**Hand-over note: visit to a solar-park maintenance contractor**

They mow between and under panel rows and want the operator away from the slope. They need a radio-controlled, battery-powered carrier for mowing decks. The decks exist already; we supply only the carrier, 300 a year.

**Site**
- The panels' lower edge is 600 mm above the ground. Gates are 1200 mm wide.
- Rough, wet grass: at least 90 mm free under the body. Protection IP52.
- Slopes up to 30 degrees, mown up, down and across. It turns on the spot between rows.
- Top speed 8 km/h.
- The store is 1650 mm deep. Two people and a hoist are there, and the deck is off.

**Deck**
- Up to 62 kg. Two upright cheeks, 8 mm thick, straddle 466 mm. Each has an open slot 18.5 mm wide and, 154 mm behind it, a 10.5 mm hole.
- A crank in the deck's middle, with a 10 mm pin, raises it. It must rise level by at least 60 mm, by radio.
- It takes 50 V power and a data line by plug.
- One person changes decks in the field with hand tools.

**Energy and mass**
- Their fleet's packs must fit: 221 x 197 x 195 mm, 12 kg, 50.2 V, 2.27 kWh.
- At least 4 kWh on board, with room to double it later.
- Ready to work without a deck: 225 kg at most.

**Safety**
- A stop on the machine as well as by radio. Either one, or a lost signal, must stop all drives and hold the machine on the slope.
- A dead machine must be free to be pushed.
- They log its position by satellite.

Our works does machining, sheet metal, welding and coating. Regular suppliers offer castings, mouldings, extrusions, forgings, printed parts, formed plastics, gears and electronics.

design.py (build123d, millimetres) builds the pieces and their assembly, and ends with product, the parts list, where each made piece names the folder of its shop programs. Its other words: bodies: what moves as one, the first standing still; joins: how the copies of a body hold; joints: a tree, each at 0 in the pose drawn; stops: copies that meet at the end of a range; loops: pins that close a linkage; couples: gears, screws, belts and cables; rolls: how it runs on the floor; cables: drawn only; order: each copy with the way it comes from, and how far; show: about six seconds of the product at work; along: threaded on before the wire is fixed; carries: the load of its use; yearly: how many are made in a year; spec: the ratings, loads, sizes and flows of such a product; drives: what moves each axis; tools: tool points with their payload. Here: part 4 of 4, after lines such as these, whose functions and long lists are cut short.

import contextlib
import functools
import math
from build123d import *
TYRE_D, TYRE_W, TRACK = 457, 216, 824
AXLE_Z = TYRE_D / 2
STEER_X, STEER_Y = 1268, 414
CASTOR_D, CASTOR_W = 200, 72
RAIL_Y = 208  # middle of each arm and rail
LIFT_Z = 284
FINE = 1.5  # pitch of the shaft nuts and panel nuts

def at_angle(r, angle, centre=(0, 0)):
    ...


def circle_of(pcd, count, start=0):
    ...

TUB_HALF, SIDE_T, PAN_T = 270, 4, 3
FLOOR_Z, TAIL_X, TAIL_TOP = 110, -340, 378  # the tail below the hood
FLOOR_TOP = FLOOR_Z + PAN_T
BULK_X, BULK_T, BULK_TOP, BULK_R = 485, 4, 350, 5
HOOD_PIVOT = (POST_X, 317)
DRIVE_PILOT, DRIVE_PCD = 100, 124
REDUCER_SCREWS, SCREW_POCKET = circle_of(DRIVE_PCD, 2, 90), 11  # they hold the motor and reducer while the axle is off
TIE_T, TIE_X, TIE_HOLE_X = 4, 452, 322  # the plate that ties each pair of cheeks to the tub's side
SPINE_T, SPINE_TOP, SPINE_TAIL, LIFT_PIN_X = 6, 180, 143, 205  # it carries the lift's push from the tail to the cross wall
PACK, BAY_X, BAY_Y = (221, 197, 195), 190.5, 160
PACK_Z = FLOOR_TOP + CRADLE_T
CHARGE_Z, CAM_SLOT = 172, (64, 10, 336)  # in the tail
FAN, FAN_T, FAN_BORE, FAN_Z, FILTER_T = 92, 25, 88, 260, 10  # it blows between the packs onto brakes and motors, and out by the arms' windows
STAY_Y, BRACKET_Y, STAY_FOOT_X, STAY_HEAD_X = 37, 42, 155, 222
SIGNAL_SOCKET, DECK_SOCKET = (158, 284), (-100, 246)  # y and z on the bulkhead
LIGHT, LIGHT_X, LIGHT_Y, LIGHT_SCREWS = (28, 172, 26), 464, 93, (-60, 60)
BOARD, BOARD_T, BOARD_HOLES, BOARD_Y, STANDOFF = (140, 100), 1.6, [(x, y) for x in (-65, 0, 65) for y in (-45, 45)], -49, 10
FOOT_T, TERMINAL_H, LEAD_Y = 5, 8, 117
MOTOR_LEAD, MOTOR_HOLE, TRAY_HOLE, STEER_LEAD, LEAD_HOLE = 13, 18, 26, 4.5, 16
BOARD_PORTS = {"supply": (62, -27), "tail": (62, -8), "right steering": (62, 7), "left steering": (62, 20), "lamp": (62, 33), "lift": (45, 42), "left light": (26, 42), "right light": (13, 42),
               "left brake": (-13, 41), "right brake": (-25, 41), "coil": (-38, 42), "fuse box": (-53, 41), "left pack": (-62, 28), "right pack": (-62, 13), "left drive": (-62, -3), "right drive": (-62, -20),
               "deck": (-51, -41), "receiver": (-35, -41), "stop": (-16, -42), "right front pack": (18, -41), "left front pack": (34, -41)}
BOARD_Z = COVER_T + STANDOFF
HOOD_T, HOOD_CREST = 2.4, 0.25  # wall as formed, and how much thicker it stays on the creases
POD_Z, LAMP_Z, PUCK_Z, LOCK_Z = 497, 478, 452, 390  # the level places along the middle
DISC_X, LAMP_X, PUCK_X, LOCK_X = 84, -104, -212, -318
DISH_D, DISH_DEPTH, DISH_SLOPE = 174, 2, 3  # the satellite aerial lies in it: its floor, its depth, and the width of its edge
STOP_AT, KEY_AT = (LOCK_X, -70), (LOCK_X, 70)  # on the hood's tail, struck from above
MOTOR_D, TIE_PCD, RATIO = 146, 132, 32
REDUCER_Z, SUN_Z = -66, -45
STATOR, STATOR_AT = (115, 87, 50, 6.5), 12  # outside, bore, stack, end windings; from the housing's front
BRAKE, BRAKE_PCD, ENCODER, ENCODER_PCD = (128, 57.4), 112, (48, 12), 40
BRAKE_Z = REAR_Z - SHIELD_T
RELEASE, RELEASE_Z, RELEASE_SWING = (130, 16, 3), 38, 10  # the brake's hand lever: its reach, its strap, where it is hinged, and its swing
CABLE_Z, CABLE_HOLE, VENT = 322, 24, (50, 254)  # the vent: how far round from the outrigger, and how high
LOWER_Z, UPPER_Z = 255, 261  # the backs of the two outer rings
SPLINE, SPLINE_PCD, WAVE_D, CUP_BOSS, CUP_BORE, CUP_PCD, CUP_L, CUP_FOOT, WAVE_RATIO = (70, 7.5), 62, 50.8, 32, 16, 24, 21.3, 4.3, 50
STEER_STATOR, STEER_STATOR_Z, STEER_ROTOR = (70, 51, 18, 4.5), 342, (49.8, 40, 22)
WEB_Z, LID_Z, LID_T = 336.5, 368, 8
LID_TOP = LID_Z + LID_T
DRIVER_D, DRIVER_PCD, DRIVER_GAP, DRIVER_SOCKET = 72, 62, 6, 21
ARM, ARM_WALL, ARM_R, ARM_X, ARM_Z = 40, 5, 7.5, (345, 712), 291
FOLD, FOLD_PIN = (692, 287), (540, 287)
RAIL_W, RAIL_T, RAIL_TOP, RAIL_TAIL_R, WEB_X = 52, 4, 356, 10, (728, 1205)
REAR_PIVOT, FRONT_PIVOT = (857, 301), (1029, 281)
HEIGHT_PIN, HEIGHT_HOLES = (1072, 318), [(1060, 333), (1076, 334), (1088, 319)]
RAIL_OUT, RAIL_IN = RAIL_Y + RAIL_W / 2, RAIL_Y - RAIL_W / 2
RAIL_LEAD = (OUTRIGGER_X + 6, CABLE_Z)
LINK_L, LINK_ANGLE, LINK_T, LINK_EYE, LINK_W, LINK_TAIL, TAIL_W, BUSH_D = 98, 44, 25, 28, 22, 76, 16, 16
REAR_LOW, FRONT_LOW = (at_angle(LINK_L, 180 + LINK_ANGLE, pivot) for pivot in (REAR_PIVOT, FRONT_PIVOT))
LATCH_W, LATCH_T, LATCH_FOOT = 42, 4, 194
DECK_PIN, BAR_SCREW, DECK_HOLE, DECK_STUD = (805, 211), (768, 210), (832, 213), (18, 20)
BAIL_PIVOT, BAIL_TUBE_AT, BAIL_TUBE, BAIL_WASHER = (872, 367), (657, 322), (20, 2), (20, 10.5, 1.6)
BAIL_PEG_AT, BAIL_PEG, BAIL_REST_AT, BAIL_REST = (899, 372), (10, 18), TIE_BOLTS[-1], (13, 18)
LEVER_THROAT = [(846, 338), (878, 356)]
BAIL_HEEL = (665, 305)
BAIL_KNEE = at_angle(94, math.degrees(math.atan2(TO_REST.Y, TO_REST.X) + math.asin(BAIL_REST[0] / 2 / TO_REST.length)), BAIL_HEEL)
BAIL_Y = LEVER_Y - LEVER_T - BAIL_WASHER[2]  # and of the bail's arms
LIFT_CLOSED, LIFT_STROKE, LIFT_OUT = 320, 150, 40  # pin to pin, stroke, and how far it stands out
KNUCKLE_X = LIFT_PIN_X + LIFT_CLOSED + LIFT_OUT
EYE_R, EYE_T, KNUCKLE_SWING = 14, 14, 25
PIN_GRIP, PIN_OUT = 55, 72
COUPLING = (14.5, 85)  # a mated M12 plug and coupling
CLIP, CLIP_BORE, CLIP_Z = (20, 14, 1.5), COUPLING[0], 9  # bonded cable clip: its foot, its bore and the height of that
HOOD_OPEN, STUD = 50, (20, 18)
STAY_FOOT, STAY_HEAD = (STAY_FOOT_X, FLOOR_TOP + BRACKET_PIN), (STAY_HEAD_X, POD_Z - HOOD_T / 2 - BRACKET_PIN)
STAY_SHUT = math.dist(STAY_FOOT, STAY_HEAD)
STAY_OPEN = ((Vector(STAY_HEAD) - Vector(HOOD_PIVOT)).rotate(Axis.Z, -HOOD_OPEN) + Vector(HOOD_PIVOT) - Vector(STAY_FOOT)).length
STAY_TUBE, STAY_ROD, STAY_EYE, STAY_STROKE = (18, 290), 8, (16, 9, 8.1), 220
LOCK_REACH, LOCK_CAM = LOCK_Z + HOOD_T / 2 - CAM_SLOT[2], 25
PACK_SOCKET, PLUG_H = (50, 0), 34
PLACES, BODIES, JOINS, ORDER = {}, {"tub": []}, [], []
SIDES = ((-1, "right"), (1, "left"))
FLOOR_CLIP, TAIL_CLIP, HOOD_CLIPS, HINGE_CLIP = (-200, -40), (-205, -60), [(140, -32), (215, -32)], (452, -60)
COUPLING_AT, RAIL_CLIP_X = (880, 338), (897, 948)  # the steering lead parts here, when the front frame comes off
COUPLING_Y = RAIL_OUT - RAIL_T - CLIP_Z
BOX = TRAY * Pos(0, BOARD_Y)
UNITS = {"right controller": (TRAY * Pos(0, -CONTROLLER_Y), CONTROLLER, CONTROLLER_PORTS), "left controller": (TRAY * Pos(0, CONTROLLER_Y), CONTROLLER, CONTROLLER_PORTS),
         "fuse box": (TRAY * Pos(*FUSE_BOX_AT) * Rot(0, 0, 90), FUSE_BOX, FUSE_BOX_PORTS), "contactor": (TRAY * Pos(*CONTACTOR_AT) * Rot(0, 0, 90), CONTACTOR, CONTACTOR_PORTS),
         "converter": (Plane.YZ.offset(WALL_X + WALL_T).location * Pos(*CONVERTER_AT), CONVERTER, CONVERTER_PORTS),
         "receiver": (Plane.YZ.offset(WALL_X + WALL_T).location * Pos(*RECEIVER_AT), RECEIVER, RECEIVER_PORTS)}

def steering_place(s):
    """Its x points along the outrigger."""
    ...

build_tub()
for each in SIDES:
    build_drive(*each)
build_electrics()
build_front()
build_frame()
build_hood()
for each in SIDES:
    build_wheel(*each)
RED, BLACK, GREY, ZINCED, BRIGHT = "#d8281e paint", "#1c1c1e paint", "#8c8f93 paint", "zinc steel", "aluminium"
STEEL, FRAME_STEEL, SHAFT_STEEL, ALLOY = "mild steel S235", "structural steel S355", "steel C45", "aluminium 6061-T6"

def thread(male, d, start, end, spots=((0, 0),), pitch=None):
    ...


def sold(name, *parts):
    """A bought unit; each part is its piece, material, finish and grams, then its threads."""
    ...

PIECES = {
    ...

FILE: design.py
    **sold("planetary reducer, two stages, 32 to 1, 250 N m, 450 peak, sealed, hollow output with a spline of 33 teeth, module 1",
           ("Reducer ring", "steel", "dark grey paint", 4000, thread(False, 8, -SIDE_T, -SIDE_T - 18, circle_of(DRIVE_PCD, 6)), thread(False, 6, -SIDE_T, -SIDE_T - 15, REDUCER_SCREWS),
            thread(False, 6, REDUCER_Z, REDUCER_Z + 20, circle_of(TIE_PCD, 4, 45))),
           ("Reducer carrier", "steel", "bright steel", 1150), ("Reducer sun", "steel", "bright steel", 420)),
    **sold("spring-applied brake 16 N m, 24 V 30 W, bore 19, 128 x 57.4, flange, dust ring, latching hand release, IP54",
           ("Brake body", "steel", ZINCED, 3100, thread(False, 3, BRAKE[1], BRAKE[1] - 8, circle_of(ENCODER_PCD, 2))), ("Brake disc", "aluminium", "grey steel", 255), ("Brake lever", "steel", ZINCED, 150)),
    **sold("magnetic kit encoder 48, bore 10, 1024 lines, 5 V, potted", ("Encoder reader", "pa6", "black plastic", 25), ("Encoder ring", "steel", "dark grey steel", 15)),
    **sold("turf wheel 18 x 8.50-10, 4 ply, tubeless, on a steel rim 7.00 x 10", ("Rear rim", "steel DC01", "#a9abae paint", 4600), ("Rear tyre", "rubber", "black rubber", 5400), ("Tyre valve", "rubber", "black rubber", 10)),
    **sold("wheel 200 x 72 with a block tread, on a split steel rim", ("Front rim", "steel DC01", GREY, 900), ("Front tyre", "rubber", "black rubber", 1100)),
    **sold("frameless torque motor 70 x 18, bore 40, 1.25 N m, 24 V, Hall sensors", ("Steering stator", "electrical steel and copper", "copper", 270), ("Steering rotor", "steel and magnets", "dark grey steel", 110)),
    **sold("strain wave reducer of size 20, cup set with a keyed hub, ratio 50, 25 N m, 56 peak", ("Circular spline", "cast iron", "grey steel", 130), ("Flexspline", "alloy steel", "bright steel", 56), ("Wave generator", "bearing steel", "bright steel", 84)),
    **sold("round servo drive 72, 24 V, 15 A in the motor, 30 peak, CAN, with battery-backed multi-turn magnetic encoder", ("Steering driver", "FR4", "green plastic", 30)),
    **sold("electric linear actuator 24 V, 6000 N, 5 mm/s, stroke 150, self-locking, with end switches and position potentiometer, IP66", ("Actuator housing", "aluminium", "black paint", 2100), ("Actuator rod", "steel", "blackened steel", 600)),
    **sold(f"gas spring with eyes 8/18, stroke {STAY_STROKE}, length {STAY_OPEN:.0f}, 70 N", ("Gas spring tube", STEEL, "black paint", 190), ("Gas spring rod", "steel C35", "chrome", 120)),
    **sold("quarter-turn latch M20 with wing knob, square 8", ("Lock barrel", "zinc die-cast", "black paint", 40, thread(True, 20, 0, -STUD[1])),
           ("Lock spindle", "zinc die-cast", "black paint", 70, thread(False, 4, -LOCK_REACH, 12 - LOCK_REACH))),
    **sold("cam 25 for a quarter-turn latch, square 8", ("Lock cam", "steel", ZINCED, 20)),
    **sold("edge seal with steel core, for sheet of 3", ("Edge seal", "rubber EPDM", "black rubber", 70)),
    **sold("satellite aerial 172, stud M20 with gasket, 5 V", ("Satellite aerial", "ASA", "white plastic", 180, thread(True, 20, 0, -STUD[1]))),
    **sold("radio aerial 2.4 GHz, puck 72, stud M20 with gasket", ("Radio aerial", "ASA", "black plastic", 110, thread(True, 20, 0, -STUD[1]))),
    **sold("signal lamp 84, green LED, 24 V 2 W, stud M20 with gasket", ("Lamp lens", "PC", "#b9f5c8 plastic", 90, thread(True, 20, 0, -STUD[1])), ("Lamp cap", "PC", "#16382a plastic", 30)),
    **sold("LED work light 172, 24 V 12 W, IP67", ("Light housing", "aluminium", "black paint", 190, thread(False, 4, 0, 9, [(-6, y) for y in LIGHT_SCREWS])), ("Light lens", "PC", "chrome", 35)),
    **sold("emergency stop button 22 mm, 40 mm head, twist release", ("Stop button", "pa6", "red plastic", 30, thread(True, 22, 0, -14))),
    **sold("panel key switch 22 mm, 2 positions, maintained", ("Key switch", "zinc die-cast", "chrome", 60, thread(True, 22, 0, -14))),
    **sold("fixing ring 22 mm with two contact blocks, 6 A, in a sealing boot", ("Contact block", "pa6", "grey plastic", 32, thread(False, 22, 0, 14))),
    **sold("keyed power socket M32, 2 poles 100 A and 2 pilots, with cap, IP67", ("Power socket", "pa6", "black plastic", 110, thread(True, 32, 0, -24))),
    **sold("keyed signal socket M12 A, 5 pins, panel thread M16, with cap, IP67", ("Signal socket", "brass", "brass", 30, thread(True, 16, 0, -16, pitch=FINE))),
    **sold("lithium-ion pack 50.2 V 2.27 kWh, with management, protection and thermistors, IP65", ("Battery pack", "aluminium", "dark grey paint", 12000, thread(False, 32, PACK[2], PACK[2] - 16, [PACK_SOCKET]))),
    **sold("keyed screw plug M32, 2 poles 100 A and 4 signals", ("Pack plug", "pa6", "orange plastic", 120, thread(True, 32, 0, -14))),
    **sold("traction controller 48 V 120 A, brushless, CAN, IP65", ("Traction controller", "aluminium", BRIGHT, 1100)),
    **sold("fuse box 70 V with bus bars, precharge relay and bus voltage tap, IP65: 100 A for each of four packs, main fuse 200 A, branches of 100, 80, 80, 80 and 15 A, free sockets capped", ("Fuse box", "pa6", "black plastic", 780)),
    **sold("sealed contactor 80 V 200 A, coil 24 V 6 W", ("Contactor", "pa6", "dark grey plastic", 480)),
    **sold("step-down converter 36-72 V to 24 V 20 A, with enable input, IP67", ("Converter", "aluminium", BRIGHT, 620)),
    **sold("radio receiver 2.4 GHz with satellite receiver and two safety relays, 24 V, CAN, IP65", ("Receiver", "pa6", "grey plastic", 330)),
}


def joint(name, on, moves, at, axis, travel=None, kind="hinge", **words):
    return {"name": name, "type": kind, "on": on, "moves": moves, "at": list(at), "axis": list(axis), **({"range": list(travel)} if travel else {}), **words}


def across(at, y=0):
    return [at[0], y, at[1]]


def swing_until(pivot, a, b, pin, r):
    """How far the edge from a to b, which runs toward the pivot's side, turns forward until it lies on a pin of radius r at its right."""
    normal, to_pin = (Vector(b) - Vector(a)).cross(Vector(0, 0, 1)).normalized(), Vector(pin) - Vector(pivot)
    angle = math.atan2(normal.Y, normal.X) - math.atan2(to_pin.Y, to_pin.X) - math.acos((normal.dot(Vector(a) - Vector(pivot)) + r) / to_pin.length)
    return round((math.degrees(angle) + 180) % 360 - 180, 2)


def bail_resting(links):
    """The bail's angle on its levers, as it lies on its rests with the links raised so far."""
    rest = (Vector(BAIL_REST_AT) - Vector(REAR_PIVOT)).rotate(Axis.Z, links) + Vector(REAR_PIVOT)
    return swing_until(BAIL_PIVOT, BAIL_HEEL, BAIL_KNEE, rest, BAIL_REST[0] / 2)


Y, Z = (0, 1, 0), (0, 0, 1)
BAIL_DOWN, BAIL_UP = bail_resting(LINK_ANGLE), -swing_until(BAIL_PIVOT, *LEVER_THROAT, BAIL_PEG_AT, BAIL_PEG[0] / 2)
WEB_EDGE = Vector(WEB_X[0], RAIL_TOP) - Vector(FOLD)
FOLDED = round(180 - math.degrees(math.asin((ARM_Z + ARM / 2 - FOLD[1]) / WEB_EDGE.length) + math.atan2(WEB_EDGE.Y, WEB_EDGE.X)), 2)
STAY_WAY = (Vector(across(STAY_FOOT)) - Vector(across(STAY_HEAD))).normalized()
JOINTS = [
    joint("fold", "tub", "frame", across(FOLD), (0, -1, 0), (0, FOLDED), after={"bail": BAIL_UP, "right fold pin": PIN_OUT, "left fold pin": PIN_OUT}, holds_by=["Lock pin-1", "Arm-1"]),  # pinned at 0 and at SERVICE
    joint("lift", "tub", "lift rod", (KNUCKLE_X, 0, LIFT_Z), (1, 0, 0), (-LIFT_OUT, LIFT_STROKE - LIFT_OUT), "slide"),
    joint("knuckle", "lift rod", "push rod", (KNUCKLE_X, 0, LIFT_Z), (0, -1, 0), (0, KNUCKLE_SWING), after={"bail": BAIL_UP}, holds_by="load"),
    joint("hood", "tub", "hood", across(HOOD_PIVOT), Y, (0, HOOD_OPEN), after={"lock": 90}, holds_by=["Lock cam-1", "Tub pan-1"]),  # the gas spring holds it open
    joint("lock", "hood", "lock", (LOCK_X, 0, LOCK_Z), Z, (0, 90)),
    joint("stay", "hood", "stay tube", across(STAY_HEAD, STAY_Y), Y),
    joint("stay stroke", "stay tube", "stay rod", across(STAY_FOOT, STAY_Y), STAY_WAY, (STAY_OPEN - STAY_STROKE - STAY_SHUT, STAY_OPEN - STAY_SHUT), "slide"),
]
STOPS = [("fold", 0, "Tie spacer-1", "Arm-1"), ("fold", FOLDED, "Rail right half-1", "Arm-1"), ("bail", BAIL_DOWN, "Bail arm-1", "Bail rest-1"), ("bail", BAIL_UP, "Bail peg-1", "Bail lever-1"),
         ("knuckle", 0, "Knuckle-1", "Actuator rod-1"), ("knuckle", KNUCKLE_SWING, "Knuckle-1", "Actuator rod-1"), ("hood", 0, "Hood-1", "Edge seal-1"), ("hood", HOOD_OPEN, "Gas spring tube-1", "Gas spring rod-1")]
LOOPS = [{"between": ["stay rod", "tub"], "at": across(STAY_FOOT, STAY_Y), "axis": Y}, {"between": ["bail", "left rear link"], "at": across(BAIL_PIVOT, BAIL_Y), "axis": Y}]
DRIVES = [{"joint": "lift", "by": ["Actuator housing-1", "Actuator rod-1"], "rated": 6000, "peak": 6000, "speed": 5}]
COUPLES = []
for n, (s, side) in enumerate(SIDES, 1):
    axle, swivel, y = (0, s * TRACK / 2, AXLE_Z), (STEER_X, s * STEER_Y, CASTOR_D / 2), s * RAIL_Y
    JOINTS += [
        joint(f"{side} wheel", "tub", f"{side} wheel", axle, Y),
        joint(f"{side} rotor", "tub", f"{side} rotor", (0, s * LEAD_Y, AXLE_Z), Y),
        joint(f"{side} steering", "frame", f"{side} fork", (*swivel[:2], LOWER_Z), Z),
        joint(f"{side} steering rotor", "frame", f"{side} steering rotor", (*swivel[:2], WEB_Z), Z),
        joint(f"{side} front wheel", f"{side} fork", f"{side} front wheel", swivel, Y),
        *[joint(f"{side} {pin}", "frame", f"{side} {pin}", across(at, y), (0, s, 0), (0, PIN_OUT), "slide", comes_out=True) for pin, at in (("fold pin", FOLD_PIN), ("height pin", HEIGHT_PIN))],
        joint(f"{side} links", "frame", f"{side} rear link", across(REAR_PIVOT, y), Y, (0, LINK_ANGLE), after={"fold": 0}, holds_by="load"),  # the pin's other holes stop them from 5 degrees higher to 19 lower
        joint(f"{side} latch rail", f"{side} rear link", f"{side} latch rail", across(REAR_LOW, y), Y),
        joint(f"{side} front link", "frame", f"{side} front link", across(FRONT_PIVOT, y), Y),
        joint(f"{side} deck pin", f"{side} latch rail", f"{side} deck pin", across(DECK_PIN, y), (0, s, 0), (0, PIN_OUT), "slide", comes_out=True),
        joint(f"{side} brake release", "tub", f"{side} brake lever", (0, s * (TUB_HALF + BRAKE_Z - RELEASE_Z), AXLE_Z), (0, 0, -s), (0, RELEASE_SWING), holds_by=[f"Brake lever-{n}", f"Brake body-{n}"]),
    ]
    STOPS += [(f"{side} links", 0, f"Front link-{n}", f"Lock pin-{n + 2}"), (f"{side} links", LINK_ANGLE, f"Stop ring-{2 * n - 1}", f"Rail {side} half-{n}")]
    LOOPS += [{"between": [f"{side} front link", f"{side} latch rail"], "at": across(FRONT_LOW, y), "axis": Y}]
    DRIVES += [{"joint": f"{side} wheel", "by": [f"Drive stator-{n}", f"Drive rotor-{n}"], "rated": 240, "peak": 450, "speed": 558, "brake": True},
               {"joint": f"{side} steering", "by": [f"Steering stator-{n}", f"Steering rotor-{n}"], "rated": 25, "peak": 56, "speed": 360}]
    COUPLES += [{"follows": f"{side} rotor", "drive": f"{side} wheel", "ratio": RATIO, "between": [f"Reducer sun-{n}", f"Reducer carrier-{n}"], "unit": True},
                {"follows": f"{side} steering rotor", "drive": f"{side} steering", "ratio": -WAVE_RATIO, "between": [f"Wave generator-{n}", f"Flexspline-{n}"], "unit": True}]
JOINTS.append(joint("bail", "right rear link", "bail", across(BAIL_PIVOT, -BAIL_Y), Y, (BAIL_DOWN, BAIL_UP), after={"right links": LINK_ANGLE}, holds_by="hand"))


def lead(d, finish, *corners):
    """A cable in straight runs, with a bend of 3.4 d at each corner. It lies on the tub, or on the body last named among the corners."""
    points, body = [], "tub"
    for corner in corners:
        body = corner if isinstance(corner, str) else body
        points += [] if isinstance(corner, str) else [(body, Vector(corner))]
    ways = [(b - a).normalized() for (_, a), (_, b) in zip(points, points[1:])]
    through = [(*points[0], ways[0])]
    for (body, here), before, after in zip(points[1:], ways, ways[1:]):
        cut = 3.4 * d * math.tan(math.radians(before.get_angle(after) / 2))
        through += [(body, here - before * cut, before)] * ((here - through[-1][1]).length > cut + 1) + [(body, here + after * cut, after)]
    through = through[:-1] * ((points[-1][1] - through[-1][1]).length < 1) or through
    return {"d": d, "finish": finish, "through": [[body, [round(v, 2) for v in at], [round(v, 3) for v in way]] for body, at, way in [*through, (*points[-1], ways[-1])]]}


def port(unit, name):
    if unit == "board":
        return (BOX * Pos(*BOARD_PORTS[name], BOARD_Z + BOARD_T)).position
    place, size, ports = UNITS[unit]
    return (place * Pos(*ports[name][:2], size[2] + TERMINAL_H)).position


def up(at, z):
    return [at, (at.X, at.Y, z)]


def down(at, z):
    return up(at, z)[::-1]


def back(at, x):
    return [(x, at.Y, at.Z), at]


def arch(d, finish, a, b, z):
    return lead(d, finish, *up(a, z), *down(b, z))


def pair(d, aside, *corners):
    """Plus and minus, side by side."""
    return [lead(d, POWER, *[Vector(corner) + Vector(aside).normalized() * k * (d + 1) / 2 for corner in corners]) for k in (-1, 1)]


def arched_pair(d, a, b, z):
    return pair(d, (b - a).cross(Vector(Z)), *up(a, z), *down(b, z))


def hood_lead(d, place, start, end):
    """From a fitting through the two clips under the hood, and in a slack bight to the clip by the hinge. place: at which angle it lies in the clips."""
    shift = at_angle((CLIP_BORE - d) / 2 - 0.5, place)
    (x, y), z, low = HOOD_CLIPS[-1], POD_Z - HOOD_T / 2 - CLIP_Z + shift[1], BULK_TOP - BULK_T - CLIP_Z + shift[1]
    y, hinge = y + shift[0], HINGE_CLIP[0] + shift[0]
    return lead(d, SIGNAL, "hood", *start, (116, y, z - DISH_DEPTH), (x + 22, y, z), (258, y, 424 + shift[1]), (425, y, 394 + shift[1]), "tub", (428, y + 18, low), (hinge, -40, low), (hinge, -84, low), *end)


def from_switch(at, shift):
    """From the front of a contact block through the clip under the hood's tail."""
    y, z = TAIL_CLIP[1] + shift, PUCK_Z - HOOD_T / 2 - CLIP_Z
    return [(at[0] + 11, at[1], 358), (-280, at[1], 358), (-236, y, z), (-170, y, z), (-60, y, 458)]


# Supply rails
#   50.2 V, 200 A: two packs (16 mm2 and a fuse of 100 A each) -> fuse box (main fuse) -> contactor (35 mm2) -> fuse box (branches) -> two traction controllers
#     (80 A and 10 mm2 each) and the deck socket (80 A, 16 mm2). The charge socket (100 A, 16 mm2) and the converter (15 A) lie ahead of the contactor.
#     The main board closes the fuse box's precharge relay, and the contactor only when the bus has risen to 90%. With one pack it halves all currents. A third and fourth pack have their own fuses and sockets.
#     The cores are of silicone; plus and minus both run as wires, and neither touches the chassis.
#   24 V, 20 A (2.5 mm2): converter, switched on by the key -> seven fuses on the main board, 17 A with all on:
#     5 A each for the two steering drives and the lift actuator (4 A each, 1 mm2), behind two stop relays in series; 4 A for the stop loop (3 A, 0.75 mm2);
#     2 A each (0.34 mm2) for the deck's signal socket, for lights, lamp and fan, and for processor, receiver and the packs' management.
#   5 V and 3.3 V: made on the main board for its processor, CAN and the lift's potentiometer; each traction controller feeds its own encoder and Hall sensors.
# Each drive motor (one lead with three cores of 6 mm2, the Hall sensors and a thermistor) and its encoder hang on a traction controller, each steering motor on the
# round drive above it, which carries its encoder. A steering drive is set to draw 4 A: that turns the loaded wheel (9 N m) at full speed, and gives 25 N m at a third of it.
# The lift hangs on a relay bridge; the processor reads its position and current, and stops it at the current that it draws for 3 kN.
# Controllers, steering drives, packs, receiver and deck talk to the main board over CAN. The stop button and the receiver's two safety relays lie in series and feed
# the coils of brakes, contactor, precharge and all relays directly, so that all drives lose their power and the brakes fall in within 50 ms.
# The processor reads both stop relays back before each start. The pilots of the charge socket forbid driving; those of the deck socket part first, and drop the contactor.
POWER, SIGNAL = "orange rubber", "black rubber"
CHARGE_BACK, DECK_BACK, FLOOR_LEAD = TAIL_X + 24, BULK_X - 24, (FLOOR_CLIP[1], FLOOR_TOP + CLIP_Z)
CABLES = [
    arch(11, POWER, port("fuse box", "main out"), port("contactor", "in"), 420),
    arch(11, POWER, port("contactor", "out"), port("fuse box", "main in"), 420),
    arch(4, SIGNAL, port("contactor", "coil"), port("board", "coil"), 436),
    arch(4, SIGNAL, port("fuse box", "precharge"), port("board", "fuse box"), 390),
    *pair(8, Y, (CHARGE_BACK, 0, CHARGE_Z), (-282, 0, CHARGE_Z), (-220, 36, 200), (-120, 36, 200), (-120, 36, 428), *down(port("fuse box", "charge"), 428)),
    *pair(8, Y, *up(port("fuse box", "deck"), 450), (150, -55, 430), (405, DECK_SOCKET[0], 350), *back(Vector(DECK_BACK, *DECK_SOCKET), 405)),
    lead(6, POWER, *up(port("fuse box", "converter"), 464), (140, 75, 430), (385, 90, 340), *back(port("converter", "in"), 385)),
    lead(7, SIGNAL, *back(port("converter", "out"), 392)[::-1], (392, 130, 332), (392, -70, 332), (200, -76, 386), *down(port("board", "supply"), 386)),
    lead(4, SIGNAL, (CHARGE_BACK, -4, CHARGE_Z - 10), (-296, -4, CHARGE_Z - 10), (-236, *FLOOR_LEAD), (100, *FLOOR_LEAD), (100, -14, 196), (100, -14, 384), *down(port("board", "tail"), 384)),  # the charge socket's pilots
    lead(3, SIGNAL, (TAIL_X + PAN_T + FAN_T, -30, FAN_Z - 36), (-290, -30, FAN_Z - 36), (-262, FLOOR_LEAD[0] - 4, FLOOR_LEAD[1]), (104, FLOOR_LEAD[0] - 4, FLOOR_LEAD[1]), (104, -14, 196), (104, -14, 388),
         *down(port("board", "tail") + Vector(3.5, 0, 0), 388)),  # the fan's lead shares the pilots' plug
    lead(4, SIGNAL, *back(Vector(DECK_BACK, DECK_SOCKET[0], DECK_SOCKET[1] + 10), 430)[::-1], (412, -70, 313), (300, -97, 350), (110, -93, 384),
         *down(port("board", "deck") - Vector(0, 4.5, 0), 384)),  # the deck socket's pilots share the signal lead's plug
    lead(6, SIGNAL, *back(port("receiver", "can"), 382)[::-1], (382, -118, 378), (60, -112, 394), *down(port("board", "receiver"), 394)),
    lead(5, SIGNAL, *up(port("board", "deck"), 384), (110, -88, 384), (300, -92, 350), (412, -60, 318), (412, 120, 318), *back(Vector(BULK_X - 16, *SIGNAL_SOCKET), 440)),
    lead(6, SIGNAL, (245, -26, 240), (245, -49, 240), (245, -49, 394), *down(port("board", "lift"), 394)),
    hood_lead(6, -90, from_switch(STOP_AT, -2.5), [(430, -134, 342), (300, -134, 364), (110, -112, 404), *down(port("board", "stop"), 404)]),
    hood_lead(4, -15, from_switch(KEY_AT, 3.5), [(424, -104, 326), (424, 110, 326), *back(port("converter", "enable"), 400)]),
    hood_lead(4, 52, [(LAMP_X, 0, LAMP_Z - 16.2), (LAMP_X, 0, 444), (-40, -32, 464)], [(430, -126, 336), (300, -126, 358), (110, -104, 374), *down(port("board", "lamp"), 374)]),
    hood_lead(4, 128, [(PUCK_X, 0, PUCK_Z - 16.2), (PUCK_X, 0, 420), (-130, -40, 428), (-40, -40, 464)], [(432, -130, 320), *back(port("receiver", "radio"), 390)]),
    hood_lead(4, 195, [(DISC_X, 0, POD_Z - DISH_DEPTH - 16.2), (DISC_X, 0, 460), (92, -28, 462)], [(440, -114, 312), *back(port("receiver", "satellite"), 390)]),
]
for s, side in SIDES:
    plug, controller, unit, y = Vector(PACK_SOCKET[0] - BAY_X, s * BAY_Y, PACK_Z + PACK[2] + PLUG_H), f"{side} controller", steering_place(s), s * RAIL_Y
    loop = [(730, y, 344), (836, y + s * 16, 344), (836, y - s * 16, 334), (762, y - s * 16, 324), (762, y + s * 16, 324), (850, y + s * 16, 324)]  # on the shelf; it gives the 60 that folding takes
    coupled = [(COUPLING_AT[0] + dx, s * COUPLING_Y, COUPLING_AT[1]) for dx in (-12, 0, COUPLING[1], COUPLING[1] + 6)]
    through_rail = [(RAIL_LEAD[0] - 30, y + s * 17, 345), (RAIL_LEAD[0] - 26, y - s * 14, 330), (RAIL_LEAD[0], y - s * 8, CABLE_Z), (RAIL_LEAD[0], s * (RAIL_OUT + 8), CABLE_Z)]
    way_out = [(unit * Pos(*at)).position for at in ((51, 0, CABLE_Z - 3), (51, 0, 387.6), (DRIVER_SOCKET, 0, 387.6))]
    CABLES += [
        *arched_pair(8, plug, port("fuse box", f"{side} pack"), 405),
        arch(4, SIGNAL, plug + Vector(1 - 9 * s, -6 - 2 * s, 0), port("board", f"{side} pack"), 374),
        *arched_pair(7, port("fuse box", f"{side} drive"), port(controller, "supply"), 406 - 14 * s),
        arch(MOTOR_LEAD, POWER, Vector(0, s * LEAD_Y, AXLE_Z + STATOR[0] / 2 - 3), port(controller, "motor"), 416),
        arch(4, SIGNAL, port(controller, "can"), port("board", f"{side} drive"), 421 + 23 * s),
        lead(4, SIGNAL, *up(Vector(0, s * 20, AXLE_Z + ENCODER[0] / 2), 288), (82, s * 20, 288), (82, s * 20, 402), *down(port(controller, "encoder"), 402)),
        lead(4, SIGNAL, *back(Vector(45, s * 30, AXLE_Z + 46), 90)[::-1], (90, s * 4 - 4, 310), (90, s * 4 - 4, 408 + 3 * s), *down(port("board", f"{side} brake"), 408 + 3 * s)),
        lead(4, SIGNAL, (LIGHT_X - LIGHT[0] / 2, s * LIGHT_Y, 363), (412, s * LIGHT_Y, 363), (380, s * 4 - 8, 378), (70, s * 4 + 2, 380), *down(port("board", f"{side} light"), 380)),
        lead(STEER_LEAD, SIGNAL, *up(port("board", f"{side} steering"), 376), (200, -s * 11 - 43, 376), (TIE_HOLE_X, -s * 11 - 43, 340), (TIE_HOLE_X, y, 340), (TIE_HOLE_X, y, 301), (730, y, 301),
             "frame", *loop, *coupled[:2]),
        lead(STEER_LEAD, SIGNAL, "frame", *coupled[2:], (978, y + s * 17, 341), *through_rail, *way_out),
        lead(4, SIGNAL, "frame", *[(unit * Pos(0, 29, z)).position for z in (STEER_STATOR_Z + sum(STEER_STATOR[2:]), LID_TOP + DRIVER_GAP)]),
        # The lanyards of the pins
        lead(1.5, SIGNAL, f"{side} fold pin", across((FOLD_PIN[0], FOLD_PIN[1] - 7), s * (RAIL_OUT + 3)), "frame", across((556, 250), s * (RAIL_OUT + 3)), across((630, 246), s * (RAIL_OUT + 3)), across((651, 262), s * (RAIL_OUT + 3))),
        lead(1.5, SIGNAL, f"{side} height pin", across((HEIGHT_PIN[0], HEIGHT_PIN[1] - 7), s * (RAIL_OUT + 3)), "frame", across((1058, 262), s * (RAIL_OUT + 3)), across((1024, 232), s * (RAIL_OUT + 3)),
             across((1004, 240), s * (RAIL_OUT + 3)), across((1019, 277), s * (RAIL_OUT + 3))),
        lead(1.5, SIGNAL, f"{side} deck pin", across((DECK_PIN[0], DECK_PIN[1] + 7), s * (RAIL_OUT + 2)), "frame", across((812, 250), s * (RAIL_OUT + 3)), across((826, 290), s * (RAIL_OUT + 3)), across((847, 298), s * (RAIL_OUT + 3))),
    ]


def linked(links):
    """Links, bail and lift, as a deck's crank would move them together."""
    return {"right links": links, "bail": bail_resting(links), "lift": round(-LIFT_OUT * links / LINK_ANGLE), "fold": 0}


SPIN = [round(math.degrees(math.atan2(STEER_X, -s * STEER_Y))) for s, _ in SIDES]  # the front wheels' angles for a turn on the spot

product = {
    "name": "Radio-controlled mower carrier",
    "yearly": 300,
    "pieces": PIECES,
    "bodies": BODIES,
    "joins": JOINS,
    "joints": JOINTS,
    "stops": [{"joint": name, "at": at, "between": between} for name, at, *between in STOPS],
    "loops": LOOPS,
    "couples": COUPLES,
    "drives": DRIVES,
    "tools": [{"on": f"Latch rail-{n}", "at": [(REAR_LOW[0] + FRONT_LOW[0]) / 2, s * RAIL_Y, LATCH_FOOT], "payload_kg": 31} for n, (s, _) in enumerate(SIDES, 1)],  # a deck of 62 kg
    "carries": [{"on": ["Latch rail-1", "Latch rail-2"], "newtons": 610}],
    "rolls": {"along": [1, 0, 0], "wheels": [[f"{side} {wheel}", f"{tyre}-{n}"] for wheel, tyre in (("wheel", "Rear tyre"), ("front wheel", "Front tyre")) for n, (_, side) in enumerate(SIDES, 1)]},
    "cables": CABLES,
    "order": ORDER,
    "show": [
        {"move": linked(LINK_ANGLE / 2), "light": True, "seconds": 0.6},
        {"move": linked(LINK_ANGLE), "seconds": 0.6},
        {"move": {"roll": 700}, "seconds": 1.6},
        {"move": {"right steering": SPIN[0], "left steering": SPIN[1]}, "seconds": 0.8},
        {"move": {"right steering": 0, "left steering": 0, **linked(LINK_ANGLE / 2)}, "seconds": 0.8},
        {"move": {**linked(0), "lift": LIFT_STROKE - LIFT_OUT}, "seconds": 0.8},
        {"move": {"roll": 0}, "seconds": 1.4},
    ],
    "spec": {"size": [None, TRACK + TYRE_W, 500], "grams": 189830, "volts": 50.2, "ip": 52,  # the tub is drained and has a filtered fan; the units in it are sealed, and so are the steering housings
             "loads": [{"on": "Spine-1", "newtons": 6000, "way": [1, 0, 0], "at": [LIFT_PIN_X, 0, LIFT_Z]}, {"joint": "right wheel", "newton_metres": 240}]},
}
